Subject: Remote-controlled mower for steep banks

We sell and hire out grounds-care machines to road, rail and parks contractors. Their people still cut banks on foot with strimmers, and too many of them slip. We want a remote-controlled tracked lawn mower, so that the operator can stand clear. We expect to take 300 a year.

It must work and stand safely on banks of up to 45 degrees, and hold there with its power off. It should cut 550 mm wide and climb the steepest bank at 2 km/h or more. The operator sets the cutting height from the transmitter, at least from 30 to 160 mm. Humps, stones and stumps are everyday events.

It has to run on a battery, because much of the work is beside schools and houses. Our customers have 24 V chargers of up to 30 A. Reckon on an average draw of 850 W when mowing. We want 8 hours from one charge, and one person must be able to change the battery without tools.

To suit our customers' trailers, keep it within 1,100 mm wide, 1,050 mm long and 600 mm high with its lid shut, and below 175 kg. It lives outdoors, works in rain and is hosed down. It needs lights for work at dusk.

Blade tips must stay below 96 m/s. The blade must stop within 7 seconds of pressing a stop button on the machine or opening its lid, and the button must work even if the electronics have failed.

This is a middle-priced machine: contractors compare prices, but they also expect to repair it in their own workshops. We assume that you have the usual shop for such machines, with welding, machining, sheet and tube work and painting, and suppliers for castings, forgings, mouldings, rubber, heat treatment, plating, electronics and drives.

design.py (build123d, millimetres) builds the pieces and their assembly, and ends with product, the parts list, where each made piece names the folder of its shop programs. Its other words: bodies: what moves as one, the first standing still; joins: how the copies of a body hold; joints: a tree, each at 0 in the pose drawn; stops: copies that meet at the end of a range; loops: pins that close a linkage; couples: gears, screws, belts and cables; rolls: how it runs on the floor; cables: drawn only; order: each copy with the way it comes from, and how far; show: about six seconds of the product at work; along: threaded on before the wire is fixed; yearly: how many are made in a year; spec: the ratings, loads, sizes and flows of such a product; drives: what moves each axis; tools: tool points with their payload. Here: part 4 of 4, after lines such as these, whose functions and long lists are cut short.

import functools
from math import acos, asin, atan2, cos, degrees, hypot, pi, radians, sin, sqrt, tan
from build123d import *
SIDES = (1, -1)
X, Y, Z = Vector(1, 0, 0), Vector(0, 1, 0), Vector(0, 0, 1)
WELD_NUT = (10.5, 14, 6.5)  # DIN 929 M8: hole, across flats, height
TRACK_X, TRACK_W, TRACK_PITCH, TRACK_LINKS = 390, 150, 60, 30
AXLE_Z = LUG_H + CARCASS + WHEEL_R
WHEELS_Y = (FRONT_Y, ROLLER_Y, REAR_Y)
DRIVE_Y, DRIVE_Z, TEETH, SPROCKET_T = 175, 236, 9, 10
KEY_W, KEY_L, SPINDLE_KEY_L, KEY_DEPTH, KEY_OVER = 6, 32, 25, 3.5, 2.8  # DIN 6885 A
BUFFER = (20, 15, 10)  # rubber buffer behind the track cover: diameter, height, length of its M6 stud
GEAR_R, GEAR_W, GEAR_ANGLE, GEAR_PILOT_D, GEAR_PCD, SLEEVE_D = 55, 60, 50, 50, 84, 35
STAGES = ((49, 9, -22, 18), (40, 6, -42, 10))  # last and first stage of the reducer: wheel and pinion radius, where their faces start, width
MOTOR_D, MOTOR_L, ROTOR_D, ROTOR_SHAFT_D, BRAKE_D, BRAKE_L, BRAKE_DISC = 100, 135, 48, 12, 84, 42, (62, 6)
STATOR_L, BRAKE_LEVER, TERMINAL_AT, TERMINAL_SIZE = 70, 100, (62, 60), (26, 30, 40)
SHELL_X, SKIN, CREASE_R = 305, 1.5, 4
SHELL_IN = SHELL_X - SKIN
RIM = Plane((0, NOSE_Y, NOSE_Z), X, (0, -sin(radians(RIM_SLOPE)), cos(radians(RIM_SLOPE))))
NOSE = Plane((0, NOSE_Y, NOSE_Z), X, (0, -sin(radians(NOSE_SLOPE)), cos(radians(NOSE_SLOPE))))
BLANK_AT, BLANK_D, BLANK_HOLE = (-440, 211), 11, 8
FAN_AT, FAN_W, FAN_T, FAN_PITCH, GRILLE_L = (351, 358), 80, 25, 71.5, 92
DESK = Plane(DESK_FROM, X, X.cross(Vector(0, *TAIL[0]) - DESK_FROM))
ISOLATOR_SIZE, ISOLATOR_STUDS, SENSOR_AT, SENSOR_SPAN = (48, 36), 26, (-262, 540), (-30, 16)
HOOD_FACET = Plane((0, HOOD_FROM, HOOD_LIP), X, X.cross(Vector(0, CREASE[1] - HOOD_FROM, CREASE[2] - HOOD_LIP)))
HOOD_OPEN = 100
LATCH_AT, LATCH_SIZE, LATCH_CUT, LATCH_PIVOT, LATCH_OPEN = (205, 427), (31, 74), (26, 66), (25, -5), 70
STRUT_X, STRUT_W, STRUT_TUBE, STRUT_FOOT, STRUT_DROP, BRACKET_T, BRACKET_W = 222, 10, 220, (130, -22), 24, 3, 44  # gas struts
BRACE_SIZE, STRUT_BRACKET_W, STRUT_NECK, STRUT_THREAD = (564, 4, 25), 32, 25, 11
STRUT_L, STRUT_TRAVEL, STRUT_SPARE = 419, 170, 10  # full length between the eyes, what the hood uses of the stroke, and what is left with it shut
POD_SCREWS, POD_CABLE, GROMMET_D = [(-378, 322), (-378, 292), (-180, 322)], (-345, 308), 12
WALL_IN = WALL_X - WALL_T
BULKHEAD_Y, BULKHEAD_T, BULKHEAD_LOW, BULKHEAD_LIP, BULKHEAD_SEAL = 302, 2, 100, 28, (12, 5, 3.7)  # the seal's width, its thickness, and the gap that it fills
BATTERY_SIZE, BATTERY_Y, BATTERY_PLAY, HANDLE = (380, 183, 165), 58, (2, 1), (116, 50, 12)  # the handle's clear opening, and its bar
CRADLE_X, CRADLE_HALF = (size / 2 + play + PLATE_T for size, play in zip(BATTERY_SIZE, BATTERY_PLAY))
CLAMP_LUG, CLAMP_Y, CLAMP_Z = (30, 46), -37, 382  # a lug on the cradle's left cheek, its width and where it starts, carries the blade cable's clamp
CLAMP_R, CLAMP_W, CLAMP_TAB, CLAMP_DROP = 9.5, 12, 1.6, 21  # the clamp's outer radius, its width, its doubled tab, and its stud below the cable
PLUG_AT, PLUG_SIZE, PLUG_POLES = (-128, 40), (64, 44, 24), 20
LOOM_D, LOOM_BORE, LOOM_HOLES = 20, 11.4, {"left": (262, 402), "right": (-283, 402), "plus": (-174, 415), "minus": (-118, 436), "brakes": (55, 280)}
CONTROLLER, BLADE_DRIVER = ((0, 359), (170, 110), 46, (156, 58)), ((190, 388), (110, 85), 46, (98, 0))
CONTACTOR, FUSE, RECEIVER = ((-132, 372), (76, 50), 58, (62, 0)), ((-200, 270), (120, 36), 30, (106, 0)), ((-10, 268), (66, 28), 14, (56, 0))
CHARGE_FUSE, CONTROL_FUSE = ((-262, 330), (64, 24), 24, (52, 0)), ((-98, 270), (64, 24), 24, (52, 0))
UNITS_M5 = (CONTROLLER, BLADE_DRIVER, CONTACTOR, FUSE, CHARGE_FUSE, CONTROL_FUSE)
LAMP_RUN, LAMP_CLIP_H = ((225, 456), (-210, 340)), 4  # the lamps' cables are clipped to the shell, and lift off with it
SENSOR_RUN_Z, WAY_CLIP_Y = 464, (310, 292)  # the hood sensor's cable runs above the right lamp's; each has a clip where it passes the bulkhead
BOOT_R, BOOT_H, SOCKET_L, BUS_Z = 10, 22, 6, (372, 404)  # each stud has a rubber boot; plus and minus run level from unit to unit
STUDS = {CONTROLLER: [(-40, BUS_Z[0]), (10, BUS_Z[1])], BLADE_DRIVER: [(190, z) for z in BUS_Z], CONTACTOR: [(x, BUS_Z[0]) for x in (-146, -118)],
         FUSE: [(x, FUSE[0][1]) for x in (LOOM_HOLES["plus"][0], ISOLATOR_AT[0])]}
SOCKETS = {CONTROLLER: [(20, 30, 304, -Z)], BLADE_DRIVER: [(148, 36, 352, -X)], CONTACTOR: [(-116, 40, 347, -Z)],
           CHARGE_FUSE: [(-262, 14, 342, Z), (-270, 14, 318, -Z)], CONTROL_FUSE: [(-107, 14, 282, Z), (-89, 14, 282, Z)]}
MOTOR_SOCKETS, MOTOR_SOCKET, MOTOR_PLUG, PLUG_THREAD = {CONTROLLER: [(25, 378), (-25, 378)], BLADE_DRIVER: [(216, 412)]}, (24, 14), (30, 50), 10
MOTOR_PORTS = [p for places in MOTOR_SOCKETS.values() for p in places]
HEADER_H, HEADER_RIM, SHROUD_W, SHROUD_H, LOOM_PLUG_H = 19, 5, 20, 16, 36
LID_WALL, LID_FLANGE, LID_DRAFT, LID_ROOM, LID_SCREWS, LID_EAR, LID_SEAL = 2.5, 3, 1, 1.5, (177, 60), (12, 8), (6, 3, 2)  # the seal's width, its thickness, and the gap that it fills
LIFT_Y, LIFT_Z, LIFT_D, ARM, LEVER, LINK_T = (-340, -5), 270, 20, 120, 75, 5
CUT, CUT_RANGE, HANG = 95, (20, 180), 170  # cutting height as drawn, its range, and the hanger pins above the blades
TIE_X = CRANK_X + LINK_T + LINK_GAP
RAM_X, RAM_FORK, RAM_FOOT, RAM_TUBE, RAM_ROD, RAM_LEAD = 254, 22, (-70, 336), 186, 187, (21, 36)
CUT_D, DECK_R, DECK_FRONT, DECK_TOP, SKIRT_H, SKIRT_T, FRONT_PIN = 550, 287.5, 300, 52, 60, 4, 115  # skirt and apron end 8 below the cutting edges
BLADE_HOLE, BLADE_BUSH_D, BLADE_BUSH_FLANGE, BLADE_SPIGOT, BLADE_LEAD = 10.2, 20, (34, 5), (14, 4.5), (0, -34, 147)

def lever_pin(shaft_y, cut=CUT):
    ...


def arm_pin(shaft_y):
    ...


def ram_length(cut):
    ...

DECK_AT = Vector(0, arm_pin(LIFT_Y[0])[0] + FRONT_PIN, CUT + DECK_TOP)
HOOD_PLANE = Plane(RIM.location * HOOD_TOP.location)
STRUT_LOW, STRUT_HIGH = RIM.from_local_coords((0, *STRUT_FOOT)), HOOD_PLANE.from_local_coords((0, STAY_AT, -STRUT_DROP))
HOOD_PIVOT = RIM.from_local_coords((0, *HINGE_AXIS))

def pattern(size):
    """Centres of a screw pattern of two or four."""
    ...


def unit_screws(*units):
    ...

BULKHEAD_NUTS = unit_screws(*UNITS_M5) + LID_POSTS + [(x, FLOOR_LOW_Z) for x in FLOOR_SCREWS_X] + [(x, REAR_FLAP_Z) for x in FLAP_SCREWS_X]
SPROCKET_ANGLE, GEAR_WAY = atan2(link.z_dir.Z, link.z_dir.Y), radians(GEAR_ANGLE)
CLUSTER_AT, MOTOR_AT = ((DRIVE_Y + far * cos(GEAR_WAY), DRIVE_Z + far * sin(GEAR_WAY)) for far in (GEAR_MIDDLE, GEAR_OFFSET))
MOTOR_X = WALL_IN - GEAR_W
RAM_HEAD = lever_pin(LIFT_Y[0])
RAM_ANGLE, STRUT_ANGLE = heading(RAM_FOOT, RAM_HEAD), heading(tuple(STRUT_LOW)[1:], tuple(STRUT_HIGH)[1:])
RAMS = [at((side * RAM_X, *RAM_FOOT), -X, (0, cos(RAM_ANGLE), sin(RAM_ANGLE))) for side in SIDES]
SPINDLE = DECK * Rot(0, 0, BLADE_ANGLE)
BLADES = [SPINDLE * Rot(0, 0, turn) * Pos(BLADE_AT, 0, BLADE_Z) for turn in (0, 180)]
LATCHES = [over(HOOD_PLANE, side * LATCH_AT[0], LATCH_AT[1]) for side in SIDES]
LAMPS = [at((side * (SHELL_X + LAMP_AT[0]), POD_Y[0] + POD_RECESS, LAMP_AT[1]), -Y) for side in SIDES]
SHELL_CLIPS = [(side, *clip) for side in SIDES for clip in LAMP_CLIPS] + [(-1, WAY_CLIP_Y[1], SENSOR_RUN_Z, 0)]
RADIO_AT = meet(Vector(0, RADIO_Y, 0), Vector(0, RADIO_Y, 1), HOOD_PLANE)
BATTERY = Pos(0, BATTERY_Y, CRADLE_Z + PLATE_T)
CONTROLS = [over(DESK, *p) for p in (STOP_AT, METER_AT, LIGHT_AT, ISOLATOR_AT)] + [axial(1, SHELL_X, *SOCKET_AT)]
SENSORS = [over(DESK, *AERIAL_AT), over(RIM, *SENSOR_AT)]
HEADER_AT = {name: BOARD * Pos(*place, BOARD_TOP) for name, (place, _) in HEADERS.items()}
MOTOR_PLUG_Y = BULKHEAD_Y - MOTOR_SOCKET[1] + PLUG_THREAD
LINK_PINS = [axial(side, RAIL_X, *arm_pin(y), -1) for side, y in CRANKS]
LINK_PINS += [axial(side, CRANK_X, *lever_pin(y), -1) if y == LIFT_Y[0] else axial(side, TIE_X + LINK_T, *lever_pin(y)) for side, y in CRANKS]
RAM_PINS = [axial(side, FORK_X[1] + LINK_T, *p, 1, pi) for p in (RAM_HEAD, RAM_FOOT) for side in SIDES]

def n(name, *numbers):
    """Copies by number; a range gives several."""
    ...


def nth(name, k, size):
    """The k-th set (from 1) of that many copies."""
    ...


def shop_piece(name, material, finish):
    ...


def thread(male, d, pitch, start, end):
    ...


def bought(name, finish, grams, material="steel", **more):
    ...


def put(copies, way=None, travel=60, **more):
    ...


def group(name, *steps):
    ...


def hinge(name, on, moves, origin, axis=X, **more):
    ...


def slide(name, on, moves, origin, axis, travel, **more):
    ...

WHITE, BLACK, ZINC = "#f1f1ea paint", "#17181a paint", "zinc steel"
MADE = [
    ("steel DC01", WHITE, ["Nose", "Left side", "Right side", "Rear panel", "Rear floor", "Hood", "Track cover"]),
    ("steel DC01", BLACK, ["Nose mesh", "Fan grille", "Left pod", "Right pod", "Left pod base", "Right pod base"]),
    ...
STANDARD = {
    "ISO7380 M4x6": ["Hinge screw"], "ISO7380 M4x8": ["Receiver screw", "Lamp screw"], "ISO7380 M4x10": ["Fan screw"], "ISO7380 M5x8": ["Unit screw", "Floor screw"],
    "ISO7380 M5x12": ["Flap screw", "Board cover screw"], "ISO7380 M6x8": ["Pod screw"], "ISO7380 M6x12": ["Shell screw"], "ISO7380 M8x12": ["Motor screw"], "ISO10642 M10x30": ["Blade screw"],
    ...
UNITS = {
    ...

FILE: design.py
    "Fan": bought("fan 80 x 25, 24 V 2 W, IP55, with M4 inserts", "black plastic", 85, "PBT-GF30", threads=[thread(False, 4, 0.7, (*p, 0), (*p, -FAN_T)) for p in pattern((FAN_PITCH, FAN_PITCH))]),
    "Lamp clip": bought("self-adhesive cable clip 4", "black plastic", 2, "PA6"),
    "Loom clip": bought("self-adhesive cable clip 14", "black plastic", 5, "PA6"),
    "Loom clamp": bought("rubber-lined cable clamp DIN 3016, 14 x 12, for M5", ZINC, 8),
    "Blanking plug": bought(f"snap-in blanking plug {BLANK_HOLE}", "#f1f1ea plastic", 0.2, "PA6"),
    "Loom grommet": bought(f"rubber grommet {LOOM_D}", "black rubber", 3, "rubber EPDM"),
    "Pod grommet": bought(f"rubber grommet {GROMMET_D}", "black rubber", 1, "rubber EPDM"),
    "Weld stud": bought("weld stud ISO 13918 PT M5 x 8", "steel", 1.3, "mild steel S235", threads=[thread(True, 5, 0.8, (0, 0, 0), (0, 0, -8))]),
    "Strut screw": bought("shoulder screw ISO 7379 8 x 10, M6", "blackened steel", 11, threads=[thread(True, 6, 1, (0, 0, 0), (0, 0, -STRUT_THREAD))]),
    "Support nut": bought("weld nut DIN 929 M8", BLACK, 6, "mild steel S235", threads=[thread(False, 8, 1.25, (0, 0, -0.9), (0, 0, WELD_NUT[2]))]),
    "Shaft lock washer": bought("pair of wedge-locking washers DIN 25201 M8", ZINC, 1.5),
    "Spindle lock washer": bought("pair of wedge-locking washers DIN 25201 M10", ZINC, 2.2),
    "Pivot bush": bought("self-lubricating wrapped bush ISO 3547 20 x 23 x 15", "bronze", 11),
    "Cover buffer": bought("rubber buffer 20 x 15 with a stud M6 x 10", "black rubber", 12, "rubber NR", threads=[thread(True, 6, 1, (0, 0, 0), (0, 0, -BUFFER[2]))]),
    "Wheel bearing inner": bought("BEARING 6202 2RS", "steel", 16),
    "Wheel bearing outer": bought("BEARING 6202 2RS", "steel", 29),
    "Shaft bearing inner": bought("self-aligning ball bearing 2204 2RS, 20 x 47 x 18", "steel", 52),
    "Shaft bearing outer": bought("self-aligning ball bearing 2204 2RS, 20 x 47 x 18", "steel", 88),
    "Housing washer": bought("heavy washer DIN 7349 M6, 17 x 3", ZINC, 4.6),
    "Circlip": bought("circlip DIN 472 35 x 1.5", "blackened steel", 3.5, "spring steel", flexible=True),
    "Shaft key": bought(f"parallel key DIN 6885 A 6 x 6 x {KEY_L}", "steel", 9),
    "Spindle key": bought(f"parallel key DIN 6885 A 6 x 6 x {SPINDLE_KEY_L}", "steel", 7),
    "Shim": bought("support washer DIN 988 20 x 28 x 2", "steel", 5),
}
pieces = {name: about for material, finish, names in MADE for piece in names for name, about in shop_piece(piece, material, finish).items()}
STAINLESS = ("Cover screw", "Cover washer", "Hinge screw", "Stay screw", "Shell screw", "Lamp screw", "Floor screw")
pieces |= {name: {"bought": size} | ({"finish": "stainless steel"} if name in STAINLESS else {}) for size, names in STANDARD.items() for name in names} | UNITS

ALL = lambda name, count: n(name, range(1, count + 1))
HANDS = ((1, 1, "left"), (2, -1, "right"))
WHEEL_NAMES = ("front idler", "roller", "rear idler")
BULKHEAD_HARDWARE = ALL("Bulkhead nut", len(BULKHEAD_NUTS)) + ALL("Receiver nut", 2)
CLIPS_ON = {side: [f"Lamp clip-{k}" for k, clip in enumerate(SHELL_CLIPS, 1) if clip[0] == side] for side in SIDES}
STROKE = [round(ram_length(cut) - ram_length(CUT), 1) for cut in CUT_RANGE]
bodies = {
    "frame": [],
    "front shaft": n("Lift shaft", 1) + n("Bell crank", 1, 2) + ALL("Actuator lever", 4) + n("Link bush", 1, 2, 5, 6) + n("Actuator pin", 1, 2) + n("Pin clip", 9, 10),
    "rear shaft": n("Lift shaft", 2) + n("Bell crank", 3, 4) + n("Link bush", 3, 4, 7, 8),
    "deck": ["Deck top-1", "Deck skirt-1", "Flap-1", "Flap strip-1", "Blade motor-1"] + ALL("Deck rail", 2) + ALL("Deck rib", 2) + ALL("Flap screw", 5) + ALL("Apron nut", 5) + ALL("Motor screw", 4) + ALL("Link pin", 4) + ALL("Pin clip", 4),
    "spindle": ["Blade rotor-1", "Spindle key-1", "Blade hub-1", "Blade carrier-1", "Spindle washer-1", "Spindle lock washer-1", "Spindle screw-1"] + ALL("Carrier screw", 4) + ALL("Blade bush", 2) + ALL("Blade screw", 2) + ALL("Blade washer", 2) + ALL("Blade nut", 2),
    "hood": ["Hood-1"] + ALL("Hinge leaf", 2) + ALL("Latch", 2) + ALL("Stay bracket", 2) + ALL("Stay screw", 4) + ALL("Stay nut", 4) + n("Strut screw", 3, 4) + n("Strut nut", 3, 4),
    "transmitter": ["Transmitter-1"],
}
joints = [
    hinge("front shaft", "frame", "front shaft", (0, LIFT_Y[0], LIFT_Z)),
    hinge("rear shaft", "frame", "rear shaft", (0, LIFT_Y[1], LIFT_Z)),
    hinge("deck", "front shaft", "deck", (0, *arm_pin(LIFT_Y[0]))),
    hinge("blade", "deck", "spindle", DECK_AT, -Z),
    hinge("hood", "frame", "hood", HOOD_PIVOT, range=(0, HOOD_OPEN), after={"left latch": LATCH_OPEN, "right latch": LATCH_OPEN}, holds_by=["Strut tube-1", "Strut rod-1"]),  # both gas struts hold it open, and their full length ends its range
    slide("transmitter", "hood", "transmitter", RADIO_AT, Z, (0, 100), loose=True),
]
loops = [{"between": ["deck", "rear shaft"], "at": [0, *arm_pin(LIFT_Y[1])], "axis": list(X)}]
couples, stops, drives = [], [{"joint": "hood", "at": 0, "between": ["Hood-1", "Hood seal-1"]}], []
# The corner seams within hood, pods and cradle are welded too, but are drawn open
joins = [[a, b, "weld"] for a, b in [  # MIG fillet and stitch welds; TIG on the shell's corners, ground flush
    *[(wall, other) for wall in ("Left wall-1", "Right wall-1") for other in ("Front tube-1", "Cross tube-1", "Rear tube-1", "Bulkhead-1")], ("Cradle-1", "Cross tube-1"), ("Cradle-1", "Weld stud-5"),
    *[("Bulkhead-1", other) for other in ["Rear tube-1"] + ALL("Tow eye", 2)],
    *[(side, other) for side in ("Left side-1", "Right side-1") for other in ("Nose-1", "Rear panel-1")], *[("Nose-1", stud) for stud in ALL("Weld stud", 4)],
    ("Deck top-1", "Deck skirt-1"), *[("Deck top-1", other) for other in ALL("Deck rail", 2) + ALL("Deck rib", 2)], *[(rail, rib) for rail in ALL("Deck rail", 2) for rib in ALL("Deck rib", 2)],
    *[("Lift shaft-1", crank) for crank in n("Bell crank", 1, 2) + ALL("Actuator lever", 4)], *[("Lift shaft-2", crank) for crank in n("Bell crank", 3, 4)]]]
joins += [[f"Link bush-{k}", f"Bell crank-{(k - 1) % 4 + 1}", "press"] for k in range(1, 9)]
joins += [[nut, piece, "press"] for nuts, piece in ((ALL("Hinge nut", 4), "Nose-1"), (ALL("Floor nut", 3), "Rear floor-1"), (BULKHEAD_HARDWARE + ALL("Standoff", 6), "Bulkhead-1"), (ALL("Apron nut", 5), "Deck top-1")) for nut in nuts]
joins += [[f"Pivot bush-{k}", f"Pivot block-{k}", "press"] for k in range(1, 5)]
joins += [["Loom clip-1", "Cross tube-1", "glue"], ["Board seal-1", "Bulkhead-1", "glue"], ["Bulkhead seal-1", "Bulkhead-1", "glue"]] + [[clip, f"{hand.title()} side-1", "glue"] for _, side, hand in HANDS for clip in CLIPS_ON[side]]
joins += [["Hood seal-1", piece, "glue"] for piece in ("Nose-1", "Left side-1", "Right side-1", "Rear panel-1")]
joins += [join for loom in ("Chassis", "Shell") for join in ([f"{loom} header-1", "Control board-1", "solder"], [f"{loom} plug-1", f"{loom} header-1", "snap"])]
joins.append(["Battery-1", "Cradle-1", "rests"])
joins.append(["Battery strap-1", "Cradle-1", "tie"])  # it is buckled round cradle and battery
joins.append(["Battery plug-1", "Battery-1", "press"])  # it is pushed in by hand and latches
for k, side, hand in HANDS:
    Hand = hand.title()
    bodies[f"{hand} sprocket"] = [f"{name}-{k}" for name in ("Gear output", "Track shaft", "Sprocket hub", "Sprocket", "Shim", "Shaft bearing inner")]
    bodies[f"{hand} sprocket"] += nth("Shaft key", k, 2) + nth("Sprocket screw", k, 4) + nth("Shaft washer", k, 2) + nth("Shaft lock washer", k, 2) + nth("Shaft screw", k, 2)
    joints.append(hinge(f"{hand} track", "frame", f"{hand} sprocket", (side * TRACK_X, DRIVE_Y, DRIVE_Z)))
    bodies |= {f"{hand} cluster": n("Gear cluster", k), f"{hand} rotor": n("Track rotor", k)}
    joints += [hinge(f"{hand} cluster", "frame", f"{hand} cluster", (side * (WALL_IN - GEAR_W / 2), *CLUSTER_AT)), hinge(f"{hand} rotor", "frame", f"{hand} rotor", (side * (MOTOR_X - MOTOR_L / 2), *MOTOR_AT))]
    couples += [{"follows": f"{hand} cluster", "drive": f"{hand} track", "ratio": -STAGES[0][0] / STAGES[0][1], "between": [f"Gear cluster-{k}", f"Gear output-{k}"], "unit": True},
                {"follows": f"{hand} rotor", "drive": f"{hand} cluster", "ratio": -STAGES[1][0] / STAGES[1][1], "between": [f"Track rotor-{k}", f"Gear cluster-{k}"], "unit": True}]
    # 600 W at 3000 rpm is 1.9 N m; through 36:1, less a tenth, that gives 62 N m at 83 rpm, or 2.7 km/h, and 3 km/h unloaded. At the 175 kg limit a bank of 45 degrees takes 52 N m before losses.
    # The controller ramps at 0.5 m/s2, so that a start or a stop on that bank does not tip the mower.
    drives.append({"joint": f"{hand} track", "by": [f"Track stator-{k}", f"Track rotor-{k}"], "rated": 60, "peak": 90, "speed": 555, "brake": True})
    for w, (name, y) in enumerate(zip(WHEEL_NAMES, WHEELS_Y), 3 * k - 2):
        bodies[f"{hand} {name}"] = n("Wheel", w) + nth("Wheel bearing outer", w, 2) + nth("Circlip", w, 2)
        joints.append(hinge(f"{hand} {name}", "frame", f"{hand} {name}", (side * TRACK_X, y, AXLE_Z)))
        couples.append({"follows": f"{hand} {name}", "drive": f"{hand} track", "between": [f"Wheel-{w}", f"Sprocket-{k}"], "belt": f"Track-{k}"})
        joins += [[ring_, f"Wheel-{w}", "press"] for ring_ in nth("Wheel bearing outer", w, 2)] + [[ring_, f"Axle-{w}", "press"] for ring_ in nth("Wheel bearing inner", w, 2)]
        joins += [[clip, f"Wheel-{w}", "snap"] for clip in nth("Circlip", w, 2)]
    bodies |= {f"{hand} actuator": n("Actuator", k), f"{hand} actuator rod": n("Actuator rod", k), f"{hand} tie rod": n("Tie rod", k) + n("Link pin", 4 + k, 6 + k) + n("Pin clip", 4 + k, 6 + k),
               f"{hand} blade": n("Blade", k), f"{hand} latch": n("Latch lever", k), f"{hand} strut": n("Strut tube", k), f"{hand} strut rod": n("Strut rod", k)}
    joints += [
        hinge(f"{hand} actuator", "frame", f"{hand} actuator", (side * RAM_X, *RAM_FOOT)),
        slide(f"{hand} lift", f"{hand} actuator", f"{hand} actuator rod", (side * RAM_X, *RAM_HEAD), (0, cos(RAM_ANGLE), sin(RAM_ANGLE)), STROKE),
        hinge(f"{hand} tie rod", "front shaft", f"{hand} tie rod", (side * TIE_X, *RAM_HEAD)),
        hinge(f"{hand} tip blade", "spindle", f"{hand} blade", BLADES[k - 1].position, Z),
        hinge(f"{hand} latch", "hood", f"{hand} latch", (LATCHES[k - 1] * Pos(0, *LATCH_PIVOT)).position, -X, range=(0, LATCH_OPEN), holds_by=[f"Latch-{k}", f"Latch lever-{k}"]),  # by the latch's own spring
        hinge(f"{hand} strut", "hood", f"{hand} strut", STRUT_HIGH + X * side * STRUT_X),
        slide(f"{hand} strut rod", f"{hand} strut", f"{hand} strut rod", STRUT_LOW + X * side * STRUT_X, (STRUT_LOW - STRUT_HIGH).normalized(), (0, STRUT_TRAVEL)),
    ]
    loops += [{"between": between, "at": list(origin), "axis": list(X)} for between, origin in (
        ([f"{hand} actuator rod", "front shaft"], (side * RAM_X, *RAM_HEAD)), ([f"{hand} tie rod", "rear shaft"], (side * TIE_X, *lever_pin(LIFT_Y[1]))),
        ([f"{hand} strut rod", "frame"], STRUT_LOW + X * side * STRUT_X))]
    drives.append({"joint": f"{hand} lift", "by": [f"Actuator-{k}", f"Actuator rod-{k}"], "rated": 1000, "peak": 1200, "speed": 8, "brake": True})  # no brake but a self-locking screw
    joins += [[a, b, "weld"] for a, b in [
        *[(f"Track beam-{k}", other) for other in n("Cover post", k) + n("Cover stud", k) + nth("Support nut", k, 2) + nth("Tension lug", k, 2)],
        *[(f"Side tube-{k}", other) for other in [f"Track beam-{k}", f"{Hand} wall-1"] + nth("Tube cap", k, 2)], (f"Gusset-{k}", f"{Hand} wall-1"), (f"Gusset-{k}", "Rear tube-1"),
        *[(f"{Hand} wall-1", lug) for lug in nth("Actuator lug", k, 2)],
        (f"{Hand} side-1", f"Strut bracket-{k}"), (f"{Hand} side-1", "Shell brace-1"), ("Shell brace-1", f"Strut bracket-{k}"), (f"{Hand} pod-1", f"{Hand} pod base-1"), ("Hood-1", f"Hinge leaf-{k}")]]
    joins += [[nut, f"{Hand} pod base-1", "press"] for nut in nth("Pod nut", k, 3) + nth("Lamp nut", k, 2)]
    joins += [[nut, f"{Hand} wall-1", "press"] for nut in nth("Wall nut", k, 3) + nth("Ledge nut", k, 4)]
    joins += [[f"Shaft bearing inner-{k}", f"Track shaft-{k}", "press"], [f"Latch-{k}", "Hood-1", "snap"], [f"Blanking plug-{k}", f"{Hand} side-1", "snap"]]
drives.append({"joint": "blade", "by": ["Blade motor-1", "Blade rotor-1"], "rated": 3.8, "peak": 6, "speed": 18000})  # 86 m/s at the tips


def wheel_steps(w, out):
    bearing = lambda k: [f"Wheel bearing inner-{k}", f"Wheel bearing outer-{k}"]
    return group(f"wheel {w}", put(f"Wheel-{w}"), put(f"Circlip-{2 * w}", -out, 10), put(bearing(2 * w), out), put(f"Axle-{w}", out), put(f"Axle spacer-{12 + w}", out), put(bearing(2 * w - 1), out),
                 put(f"Circlip-{2 * w - 1}", out, 10), put(f"Axle spacer-{2 * w - 1}", out, 20), put(f"Axle spacer-{2 * w}", -out, 20))


def track_frame(k, side):
    out = X * side
    return [group(f"beam {k}", put(f"Track beam-{k}"), put(nth("Support nut", k, 2), -Z), put([f"Cover post-{k}", f"Cover stud-{k}", f"Tension lug-{2 * k - 1}"], out),
                  put([f"Tension lug-{2 * k}", f"Side tube-{k}"], -out), put(f"Tube cap-{2 * k - 1}", -Y, 20), put(f"Tube cap-{2 * k}", Y, 20)),
            put(f"@beam {k}", out), put(f"Gusset-{k}", -Z, 80)]


def running_gear(k, side):
    out, steps = X * side, []
    for w in range(3 * k - 2, 3 * k + 1):
        steps += [wheel_steps(w, out), put(f"@wheel {w}", -Z, 120)]
    for r, way in ((2 * k - 1, out), (2 * k, -out)):
        steps += [group(f"tensioner {r}", put(f"Tension eye-{r}"), put(f"Front tension rod-{r}", Y, 20), put(f"Tension nut-{2 * r}", Y, 60)),
                  put(f"@tensioner {r}", -Y, 220), put(f"Idler screw-{r}", way), put(f"Tension nut-{2 * r - 1}", Y, 38),
                  put(n("Roller washer", r, r + 4), way, 70), put(n("Roller screw", r, r + 4), way, 80)]
    return steps


def track_drive(k, side):
    out, one = X * side, lambda *names: [f"{name}-{k}" for name in names]
    key_way, gear_way = (Vector(0, cos(angle), sin(angle)) for angle in (SPROCKET_ANGLE, GEAR_WAY))
    return [put(one("Gear case", "Gear output", "Gear cluster", "Track motor", "Track stator", "Track rotor", "Track brake"), path=[list(move) for move in (-out * 12, -Z * 25, -gear_way * 85, -Z * 400)]), put(nth("Gear screw", k, 4), out, 30),
            group(f"shaft {k}", put(one("Track shaft")), put(nth("Shaft key", k, 2), key_way, 20)), put(f"@shaft {k}", out, 240),
            put(f"Shaft washer-{2 * k - 1}", -out, 20), put(f"Shaft lock washer-{2 * k - 1}", -out, 20), put(f"Shaft screw-{2 * k - 1}", -out, 40),
            group(f"sprocket {k}", put(one("Sprocket hub")), put(one("Sprocket"), out), put(nth("Sprocket screw", k, 4), -out, 30)), put(f"@sprocket {k}", out, 120),
            put(one("Shim"), out), put(one("Shaft bearing inner", "Shaft bearing outer"), out), put(f"Shaft washer-{2 * k}", out), put(f"Shaft lock washer-{2 * k}", out), put(f"Shaft screw-{2 * k}", out),
            put(one("Sprocket support"), out, 100), put(nth("Support washer", k, 2), Z, 20), put(nth("Support screw", k, 2), Z, 25),
            put(one("Bearing housing"), out), put(nth("Housing washer", k, 4), out, 20), put(nth("Housing screw", k, 4), out, 20), put(one("Cover buffer"), out, 20),
            put(one("Track"), in_place="wound")]  # the endless track is worked on from the side with the front idler drawn back


def lift_shaft(k, levers):
    steps = [put(f"Lift shaft-{k}")] + [put(f"Bell crank-{2 * k - 2 + j}", X * side, 100) for j, side, _ in HANDS]
    steps += [put(f"Actuator lever-{2 * j - 2 + i}", X * side, 80) for j, side, _ in HANDS for i in levers]
    for j, side, _ in HANDS:
        steps += [put(f"Link bush-{2 * k - 2 + j}", -X * side, 20), put(f"Link bush-{2 * k + 2 + j}", X * side, 10),
                  group(f"block {k} {j}", put(f"Pivot block-{2 * k - 2 + j}"), put(f"Pivot bush-{2 * k - 2 + j}", -X * side, 20)), put(f"@block {k} {j}", X * side, 30)]
    return group(f"lift shaft {k}", *steps)


def pinned(pin, clip, place, *way_out):
    way = Plane(place)
    return [put(pin, path=[list(move) for move in (way.z_dir * 40, *way_out)]), put(clip, -way.x_dir, 16)]


def pod(k, side, Hand):
    out = X * side
    return [group(f"pod {k}", put(f"{Hand} pod base-1"), put(nth("Pod nut", k, 3), out, 20), put(nth("Lamp nut", k, 2), Y, 20), put(f"{Hand} pod-1", out),
                  put([f"Lamp-{k}", f"Lamp lens-{k}"], -Y), put(nth("Lamp screw", k, 2), -Y, 20)),
            put(f"@pod {k}", out), put(nth("Pod screw", k, 3), -out, 20), put(f"Pod grommet-{k}", -out, 20), put(CLIPS_ON[side], path=[list(-out * 70), list(-Z * 400)])]


def strut_end(number, out):
    return [put(f"Strut screw-{number}", -out, 25), put(f"Strut nut-{number}", path=[list(move) for move in (out * 12, -Z * 45, -out * 100, -Z * 300)])]


def wall_steps(k, side, Hand):
    return [put(f"{Hand} wall-1"), put(nth("Wall nut", k, 3), -X * side, 10), put(nth("Ledge nut", k, 4), -Z, 10)]


# Clinch nuts go in before welding. Each weldment is coated, with threads and seats masked, before anything is screwed to it.
order = [*wall_steps(1, 1, "Left"), put(["Cross tube-1", "Rear tube-1"], -X), group("bulkhead", put("Bulkhead-1"), put(BULKHEAD_HARDWARE + ALL("Standoff", 6), -Y, 20), put(ALL("Tow eye", 2), Y)), put("@bulkhead", Y),
         group("right wall", *wall_steps(2, -1, "Right")), put("@right wall", -X), put("Front tube-1", Z), put("Cradle-1", Z, 200), put("Weld stud-5", X, 20), put(ALL("Actuator lug", 4), Z),
         *[step for k, side, _ in HANDS for step in track_frame(k, side)],
         put(ALL("Loom grommet", len(LOOM_HOLES)) + ["Board seal-1"], Y, 20), put(["Loom clip-1", "Bulkhead seal-1"], Z)]
for k, side, _ in HANDS:
    order += running_gear(k, side)
order += [lift_shaft(1, (1, 2)), put("@lift shaft 1", Z, 200), lift_shaft(2, ()), put("@lift shaft 2", path=[list(Y * 80), list(-Z * 400)]),
          put(ALL("Block washer", 8), Z, 20), put(ALL("Block screw", 8), Z), *[step for k, side, _ in HANDS for step in track_drive(k, side)],
          group("deck", put("Deck top-1"), put(ALL("Apron nut", 5), Y, 10), put("Deck skirt-1", -Z), put(ALL("Deck rail", 2), Z), put(ALL("Deck rib", 2), Z),
                put(["Blade motor-1", "Blade rotor-1"], Z, 80), put(ALL("Motor screw", 4), -Z, 20),
                put("Flap-1", -Y), put("Flap strip-1", -Y), put(ALL("Flap screw", 5), -Y, 20), put("Spindle key-1", Plane(SPINDLE).x_dir, 20),
                group("cutter", put("Blade hub-1"), put("Blade carrier-1", -Z), put(ALL("Carrier screw", 4), -Z, 20), put(ALL("Blade", 2), -Z), put(ALL("Blade bush", 2), -Z),
                      put(ALL("Blade screw", 2), -Z), put(ALL("Blade washer", 2), Z), put(ALL("Blade nut", 2), Z)),
                put("@cutter", -Z, 80), put("Spindle washer-1", -Z), put("Spindle lock washer-1", -Z), put("Spindle screw-1", -Z)),
          put("@deck", -Z, 300), put("Loom clamp-1", X, 150), put("Clamp nut-1", X, 150), put(ALL("Tie rod", 2), Z, 200)]
for k, place in enumerate(LINK_PINS, 1):
    order += pinned(f"Link pin-{k}", f"Pin clip-{k}", place, *[-Z * 40, -Y * 700] * (k in (3, 4)))
order += [put([f"Actuator-{k}", f"Actuator rod-{k}"], Z, 150) for k in (1, 2)]
for k, place in enumerate(RAM_PINS, 1):
    order += pinned(f"Actuator pin-{k}", f"Pin clip-{8 + k}", place)
order += [group("board", put("Control board-1"), put(["Chassis header-1", "Shell header-1"], Y, 20)), put("@board", Y),
          put(["Track controller-1", "Blade driver-1", "Contactor-1", "Main fuse-1", "Charge fuse-1", "Control fuse-1", "Receiver-1", "Rear flap-1"], Y), put("Flap strip-2", Y),
          put(ALL("Unit screw", len(unit_screws(*UNITS_M5))) + ALL("Receiver screw", 2) + ALL("Board screw", 6) + nth("Flap screw", 2, 5), Y, 80),
          put("Board cover-1", Y), put(ALL("Board cover screw", 4) + ["Chassis plug-1"], Y), put(ALL("Motor plug", 3), path=[list(-Y * 30), list(Z * 200)]),
          put("Battery-1", Z, 250), put("Battery strap-1", in_place="threaded"), put("Battery plug-1", Z),
          group("shell", put("Nose-1"), put(ALL("Weld stud", 4), -NOSE.z_dir, 20), put(ALL("Hinge nut", 4), -RIM.z_dir, 10), put("Left side-1", X), put("Right side-1", -X), put("Rear panel-1", Y),
                put(ALL("Strut bracket", 2), -RIM.z_dir), put("Shell brace-1", -RIM.z_dir), put("Nose mesh-1", -NOSE.z_dir, 30), put(ALL("Mesh nut", 4), -NOSE.z_dir, 20),
                put(["Stop button-1", "Meter-1", "Light switch-1", "Aerial-1"], DESK.z_dir), put(n("Panel nut", 1, 2, 3) + ["Sensor nut-1"], -DESK.z_dir, 42),
                put("Isolator-1", -DESK.z_dir), put("Panel nut-4", DESK.z_dir, 38), put("Charge socket-1", X), put("Panel nut-5", -X, 30), group("sensor", put("Hood sensor-1"), put("Sensor nut-3", RIM.z_dir, 20)),
                put("@sensor", RIM.z_dir), put("Sensor nut-2", -RIM.z_dir, 40),
                put("Fan-1", -X), put("Fan grille-1", X), put(nth("Fan screw", 1, 4), X, 20), put("Fan grille-2", -X), put(nth("Fan screw", 2, 4), -X, 20),
                *[step for k, side, hand in HANDS for step in pod(k, side, hand.title())], put("Hood seal-1", RIM.z_dir),
                group("hood", put("Hood-1"), *[put([f"Hinge-{k}", f"Hinge leaf-{k}"], -Plane(RIM.location * HOOD_FACET.location).z_dir, 30) for k in (1, 2)],
                      put(ALL("Stay bracket", 2), -HOOD_PLANE.z_dir), put(ALL("Stay screw", 4), HOOD_PLANE.z_dir, 20), put(ALL("Stay nut", 4), -HOOD_PLANE.z_dir, 20),
                      *[put([f"Latch-{k}", f"Latch lever-{k}"], path=[list(HOOD_PLANE.z_dir * 14), list(HOOD_PLANE.y_dir * -16), list(HOOD_PLANE.z_dir * 40)]) for k in (1, 2)],
                      *[step for k, side, _ in HANDS for step in (put([f"Strut tube-{k}", f"Strut rod-{k}"], -Z, 100), *strut_end(2 + k, X * side))]),
                put("@hood", path=[list(RIM.y_dir * -8), list(RIM.z_dir * 150)]), put(ALL("Hinge screw", 4), RIM.z_dir, 20),
                *[step for k, side, _ in HANDS for step in strut_end(k, X * side)]),
          put("@shell", Z, 400), put(ALL("Shell spacer", 6), -Z, 300), *[put(nth("Shell screw", k, 3) + n("Blanking plug", k), X * side, 20) for k, side, _ in HANDS], put("Shell plug-1", Y),
          group("floor", put("Rear floor-1"), put(ALL("Floor nut", 3), -Y, 10)), put("@floor", path=[list(-Z * 24), list(Y * 200)]), put(ALL("Floor screw", 6), Y, 20),
          *[step for k, side, _ in HANDS for step in (put(f"Track cover-{k}", X * side), put(nth("Cover washer", k, 3), X * side, 20), put(nth("Cover screw", k, 3), X * side, 20))],
          put("Transmitter-1", Z)]

def cable(d, finish, *corners, moving=("frame", 0), loop=None):
    """A cable along straight legs between corners, with bends of 3.6 diameters' radius. moving: the body that carries its last points, and how many.
    loop: a corner that the cable rounds freely, in one wide bend."""
    points = [Vector(c) for c in corners]
    legs = [(b - a).normalized() for a, b in zip(points, points[1:])]
    way = [(points[0], legs[0])]
    for corner, before, after in zip(points[1:], legs, legs[1:]):
        back = 3.6 * d * tan(radians(before.get_angle(after)) / 2)
        if loop is None or corner != loop:
            way += [(corner - before * back, before), (corner + after * back, after)]
    way.append((points[-1], legs[-1]))
    return {"d": d, "finish": finish, "through": [[moving[0] if k >= len(way) - moving[1] else "frame", list(p), list(u)] for k, (p, u) in enumerate(way)]}


def lead(loom, across, up, level):
    """From the back of one of the board's plugs straight to the level at which the cable runs."""
    start = (HEADER_AT[loom] * Pos(-across, up, HEADER_H + LID_WALL + 1.5 + LOOM_PLUG_H)).position
    return start, Vector(start.X, level, start.Z)


def grommet_at(name, level, up=0, to=240):
    """From a level behind the bulkhead forward through one of its grommets."""
    x, z = LOOM_HOLES[name]
    return (x, level, z + up), (x, to, z + up)


def stud(size, k, side=Vector()):
    x, z = STUDS[size][k]
    return Vector(x, BULKHEAD_Y + size[2] + BOOT_H / 2, z) + side * BOOT_R


def socket(size, k, out=0):
    x, up, z, way = SOCKETS[size][k]
    return Vector(x, BULKHEAD_Y + up, z) + way * (SOCKET_L + out)


def motor_plug(k, out=0):
    return Vector(MOTOR_PORTS[k][0], MOTOR_PLUG_Y - MOTOR_PLUG[1] - out, MOTOR_PORTS[k][1])


def barrel(place, depth, x=0, y=0):
    return (place * Pos(x, y, -depth)).position


def isolator_stud(way, out=0):
    return barrel(CONTROLS[3], SKIN + ISOLATOR_SIZE[1] + BOOT_H + out, 0, way * ISOLATOR_STUDS / 2)


def level(point, y):
    return Vector(point.X, y, point.Z)


RED, DARK, GREY, ORANGE = "#b3261e plastic", "black rubber", "#77797c plastic", "#d9661c plastic"
PLUS, MINUS = ((BATTERY * Pos(PLUG_AT[0] + way * PLUG_POLES / 2, PLUG_AT[1] + PLUG_SIZE[1] / 2, BATTERY_SIZE[2] + PLUG_SIZE[2] / 2)).position for way in (-1, 1))
BUS_Y, BLADE_GLAND, FAN_LEAD = stud(BLADE_DRIVER, 0).Y, DECK_AT + BLADE_LEAD, Vector(SHELL_IN - FAN_T / 2, FAN_AT[0] + FAN_W / 2, FAN_AT[1] - 27)
IN_CLAMP = Vector(CRADLE_X + CLAMP_R, CLAMP_Y, CLAMP_Z)
BLADE_LOOP = level(IN_CLAMP, -260)
RECEIVER_TOP, SIDE_RUN = Vector(RECEIVER[0][0], BULKHEAD_Y + RECEIVER[2], RECEIVER[0][1]), SHELL_IN - LAMP_CLIP_H

# Rails
#   24 V battery, 120 A and 185 A with every drive at its peak: pack, plug (250 A), main fuse (200 A), isolator (250 A), to the contactor (250 A), in 35 mm2 for 125 C.
#     The charge socket (30 A, 6 mm2) joins ahead of the isolator, through its own fuse of 40 A.
#   24 V drives, 115 A and 177 A peak: contactor to track controller and blade driver, in 35 mm2. The controller precharges this rail, and reports its voltage to the board.
#   24 V control, 5.5 A and 8 A peak: from the contactor's live stud through the control fuse (10 A) beside it, in 2 x 1 mm2 a pole. On the board each branch has a resettable fuse:
#     0.5 A for the stop loop and the converter, 1.1 A for lamps, fan and meter, 1.85 A for the hold rail.
#   24 V safe, 4.6 A and 7 A peak: the board's 10 A relay, whose coil lies in series with the stop button's first contact and the hood sensor. It feeds the lift and the hold rail.
#   24 V hold, 1.2 A: from the safe rail through the stop button's second contact to the contactor's coil, both brakes and the controller's key input, so that the button cuts them by itself.
#     The processor reads the relay's coil and contact and the drives' rail: it drops contactor, brakes and lift as a second channel, and will not start with a welded contact.
#   5 V, 1 A: the board's converter, for processor, gyro, receiver and the lift's potentiometers.
# Loads
#   Track motors, 30 A and 45 A peak, with Hall sensors: track controller, 2 x 50 A; each 3 x 4 mm2 and 5 signal cores in one sleeve, to a motor plug.
#   Blade motor, 55 A and 87 A peak, with Hall sensors: blade driver, 100 A; 3 x 10 mm2 and 5 signal cores in one sleeve, to a motor plug, with a loop of 340 from its clamp to the motor for the lift.
#   Chassis plug: brakes, 0.4 A each, and contactor coil, 0.33 A, on transistors, 2 x 0.5 mm2; lift actuators, 1.7 A each, on an H-bridge each, limited to 2.9 A, 2 x 1 mm2 and
#     3 x 0.5 mm2 for the potentiometer that gives the cutting height; both drivers' pulses and the receiver, 0.5 mm2.
#   Shell plug, all 0.5 mm2: lamps, 0.25 A each, on a transistor; fan, 0.1 A; meter; light switch; stop button; hood sensor.
#   To lift the shell off, the service cover gives way to this plug, the aerial's plug, and the lugs of isolator and charge socket.
cables = [
    cable(11, RED, PLUS, PLUS + Y * 50, *grommet_at("plus", stud(FUSE, 0).Y, to=265)[::-1], stud(FUSE, 0, Z)),
    cable(11, RED, stud(FUSE, 1, Z), stud(FUSE, 1) + Z * 30, isolator_stud(-1, 30), isolator_stud(-1)),
    cable(11, RED, isolator_stud(1), isolator_stud(1, 85), stud(CONTACTOR, 0) - Z * 64, stud(CONTACTOR, 0, -Z)),
    cable(11, RED, stud(CONTACTOR, 1, X), stud(CONTACTOR, 1) + X * 24, stud(CONTROLLER, 0) - X * 24, stud(CONTROLLER, 0, -X)),
    cable(11, RED, stud(CONTROLLER, 0, X), stud(BLADE_DRIVER, 0, -X)),
    cable(11, DARK, MINUS, MINUS + Y * 60, *grommet_at("minus", BUS_Y, to=265)[::-1], stud(CONTROLLER, 1) - X * 40, stud(CONTROLLER, 1, -X)),
    cable(11, DARK, stud(CONTROLLER, 1, X), stud(BLADE_DRIVER, 1, -X)),
    cable(5, RED, barrel(CONTROLS[4], 26, 0, 4), barrel(CONTROLS[4], 55, 0, 4), (240, 428, 388), (socket(CHARGE_FUSE, 0).X, 428, 375), socket(CHARGE_FUSE, 0, 27), socket(CHARGE_FUSE, 0)),
    cable(5, RED, socket(CHARGE_FUSE, 1), socket(CHARGE_FUSE, 1, 18), stud(FUSE, 1) - X * 38, stud(FUSE, 1, -X)),
    cable(5, DARK, barrel(CONTROLS[4], 26, -3, 8), barrel(CONTROLS[4], 75, -3, 8), stud(BLADE_DRIVER, 1) + Z * 36, stud(BLADE_DRIVER, 1, Z)),
    cable(4, RED, stud(CONTACTOR, 0, -X), stud(CONTACTOR, 0) - X * 26, (-172, 371, 335), (-150, 335, 325), socket(CONTROL_FUSE, 0, 22), socket(CONTROL_FUSE, 0)),
    cable(4, RED, *lead("chassis", -22, -5, 386), (-60, 386, 305), socket(CONTROL_FUSE, 1, 20), socket(CONTROL_FUSE, 1)),
    cable(4, DARK, *lead("chassis", 22, 5, 392), level(stud(BLADE_DRIVER, 1), 392), stud(BLADE_DRIVER, 1, Y)),
    cable(4, DARK, *lead("chassis", -22, 5, 386), level(socket(CONTACTOR, 0, 20), 386), socket(CONTACTOR, 0, 20), socket(CONTACTOR, 0)),
    cable(5, GREY, *lead("chassis", -13, -5, 393), (90, 389, 296), (45, 380, 298), level(socket(CONTROLLER, 0, 19), 368), socket(CONTROLLER, 0, 19), socket(CONTROLLER, 0)),
    cable(4, GREY, *lead("chassis", -13, 5, 392), level(socket(BLADE_DRIVER, 0, 22), 392), socket(BLADE_DRIVER, 0, 22), socket(BLADE_DRIVER, 0)),
    cable(4, GREY, *lead("chassis", -4, -5, 400), (RECEIVER_TOP.X + 10, 385, 285), RECEIVER_TOP + (10, 40, 0), RECEIVER_TOP + X * 10),
    cable(3, DARK, barrel(SENSORS[0], 12), barrel(SENSORS[0], 45), (-100, 402, 395), (-30, 402, 290), RECEIVER_TOP + (-10, 40, 0), RECEIVER_TOP - X * 10),
    cable(5, DARK, *lead("shell", -14, -1, 421), level(barrel(CONTROLS[0], 65), 421), barrel(CONTROLS[0], 65), barrel(CONTROLS[0], 40)),
    cable(4, DARK, *lead("shell", -5, 3, 415), level(barrel(CONTROLS[1], 52), 415), barrel(CONTROLS[1], 52), barrel(CONTROLS[1], 30)),
    cable(4, DARK, *lead("shell", 4, 7, 415), level(barrel(CONTROLS[2], 52), 415), barrel(CONTROLS[2], 52), barrel(CONTROLS[2], 30)),
    cable(4, DARK, *lead("shell", 14, -5, FAN_LEAD.Y + 20), FAN_LEAD + Y * 20, FAN_LEAD),
    cable(4, DARK, *lead("shell", -5, -5, 436), (-SIDE_RUN, 436, 335), (-SIDE_RUN, 412, 424), (-SIDE_RUN, 345, SENSOR_RUN_Z), (-SIDE_RUN, 225, SENSOR_RUN_Z), barrel(SENSORS[1], 20 - SENSOR_SPAN[0]), barrel(SENSORS[1], -SENSOR_SPAN[0])),
    cable(14, ORANGE, motor_plug(2), level(motor_plug(2), 100), IN_CLAMP + Y * CLAMP_W, BLADE_LOOP, BLADE_GLAND + Z * 60, BLADE_GLAND, moving=("deck", 3), loop=BLADE_LOOP),
]
for k, side, hand in HANDS:
    brake, ram, lamp = Vector(side * (MOTOR_X - MOTOR_L - BRAKE_L), MOTOR_AT[0], MOTOR_AT[1] - 20), RAMS[k - 1] * Pos(*RAM_LEAD), LAMPS[k - 1].position
    box = Vector(side * (MOTOR_X - TERMINAL_AT[1] - TERMINAL_SIZE[2] / 2), MOTOR_AT[0], MOTOR_AT[1] + TERMINAL_AT[0])
    lift_lead, lamp_lead = (lead("chassis", 13, 5, 400), lead("shell", 14, 5, 405)) if side > 0 else (lead("chassis", 4, 5, 407), lead("shell", -14, -7, 429))
    cables += [
        cable(11, ORANGE, motor_plug(k - 1), motor_plug(k - 1, 42), motor_plug(k - 1, 42) + X * side * 60, box - X * side * 20, box),
        cable(4, DARK, *lead("chassis", 9 + 4 * side, -5, 410 + 3 * side), (LOOM_HOLES["brakes"][0], 400, 287 - 2.5 * side), *grommet_at("brakes", 350, -2.5 * side, brake.Y + 44), brake + (-side * 38, 26, -8), brake - X * side * 38, brake),
        cable(6, DARK, *lift_lead, *grommet_at(hand, lift_lead[1].Y, to=100), (ram * Pos(-70, 0)).position, ram.position, moving=(f"{hand} actuator", 1)),
        cable(4, DARK, *lamp_lead, (side * SIDE_RUN, lamp_lead[1].Y, 345), (side * SIDE_RUN, 405, 412), (side * SIDE_RUN, 345, LAMP_RUN[0][1]), *[(side * SIDE_RUN, *p) for p in LAMP_RUN],
              (side * 284, POD_CABLE[0] + 45, POD_CABLE[1]), (side * 284, *POD_CABLE), (lamp.X, *POD_CABLE), lamp + Y * 22, lamp),
    ]

product = {
    "name": "Remote-controlled tracked slope mower, 550 mm cut",
    "yearly": 300,
    "pieces": pieces, "bodies": bodies, "joins": joins, "joints": joints, "stops": stops, "loops": loops, "couples": couples, "drives": drives, "cables": cables, "order": order,
    "tools": [{"on": "Blade carrier-1", "at": list(DECK_AT + Z * -DECK_TOP), "payload_kg": 0}],
    "rolls": {"along": list(-Y), "wheels": [[f"{hand} roller", f"Wheel-{3 * k - 1}"] for k, _, hand in HANDS], "driven_by": "left roller"},
    "show": [
        {"light": True, "seconds": 0.3},
        {"move": {"left lift": STROKE[0] + 4, "blade": 720}, "seconds": 1.2},
        {"move": {"left track": 720, "right track": 720, "blade": 4320}, "seconds": 2.4, "steady": True},
        {"move": {"left lift": STROKE[1] - 4, "blade": 5040}, "seconds": 1.3},
        {"move": {"left track": 450, "right track": 450}, "seconds": 1.1},
    ],
    # Mowing draws about 850 W: 660 for the blade at half load, 160 to travel, and 30 for brakes, contactor and fan. On 90 % of the pack that is 3.7 hours.
    "spec": {"size": [950, 960, None], "grams": 156000, "volts": 24, "watts": 850, "run_hours": 8,
             "loads": [{"joint": f"{hand} track", "newton_metres": 90} for _, _, hand in HANDS] + [{"joint": "blade", "newton_metres": 6}]},
}
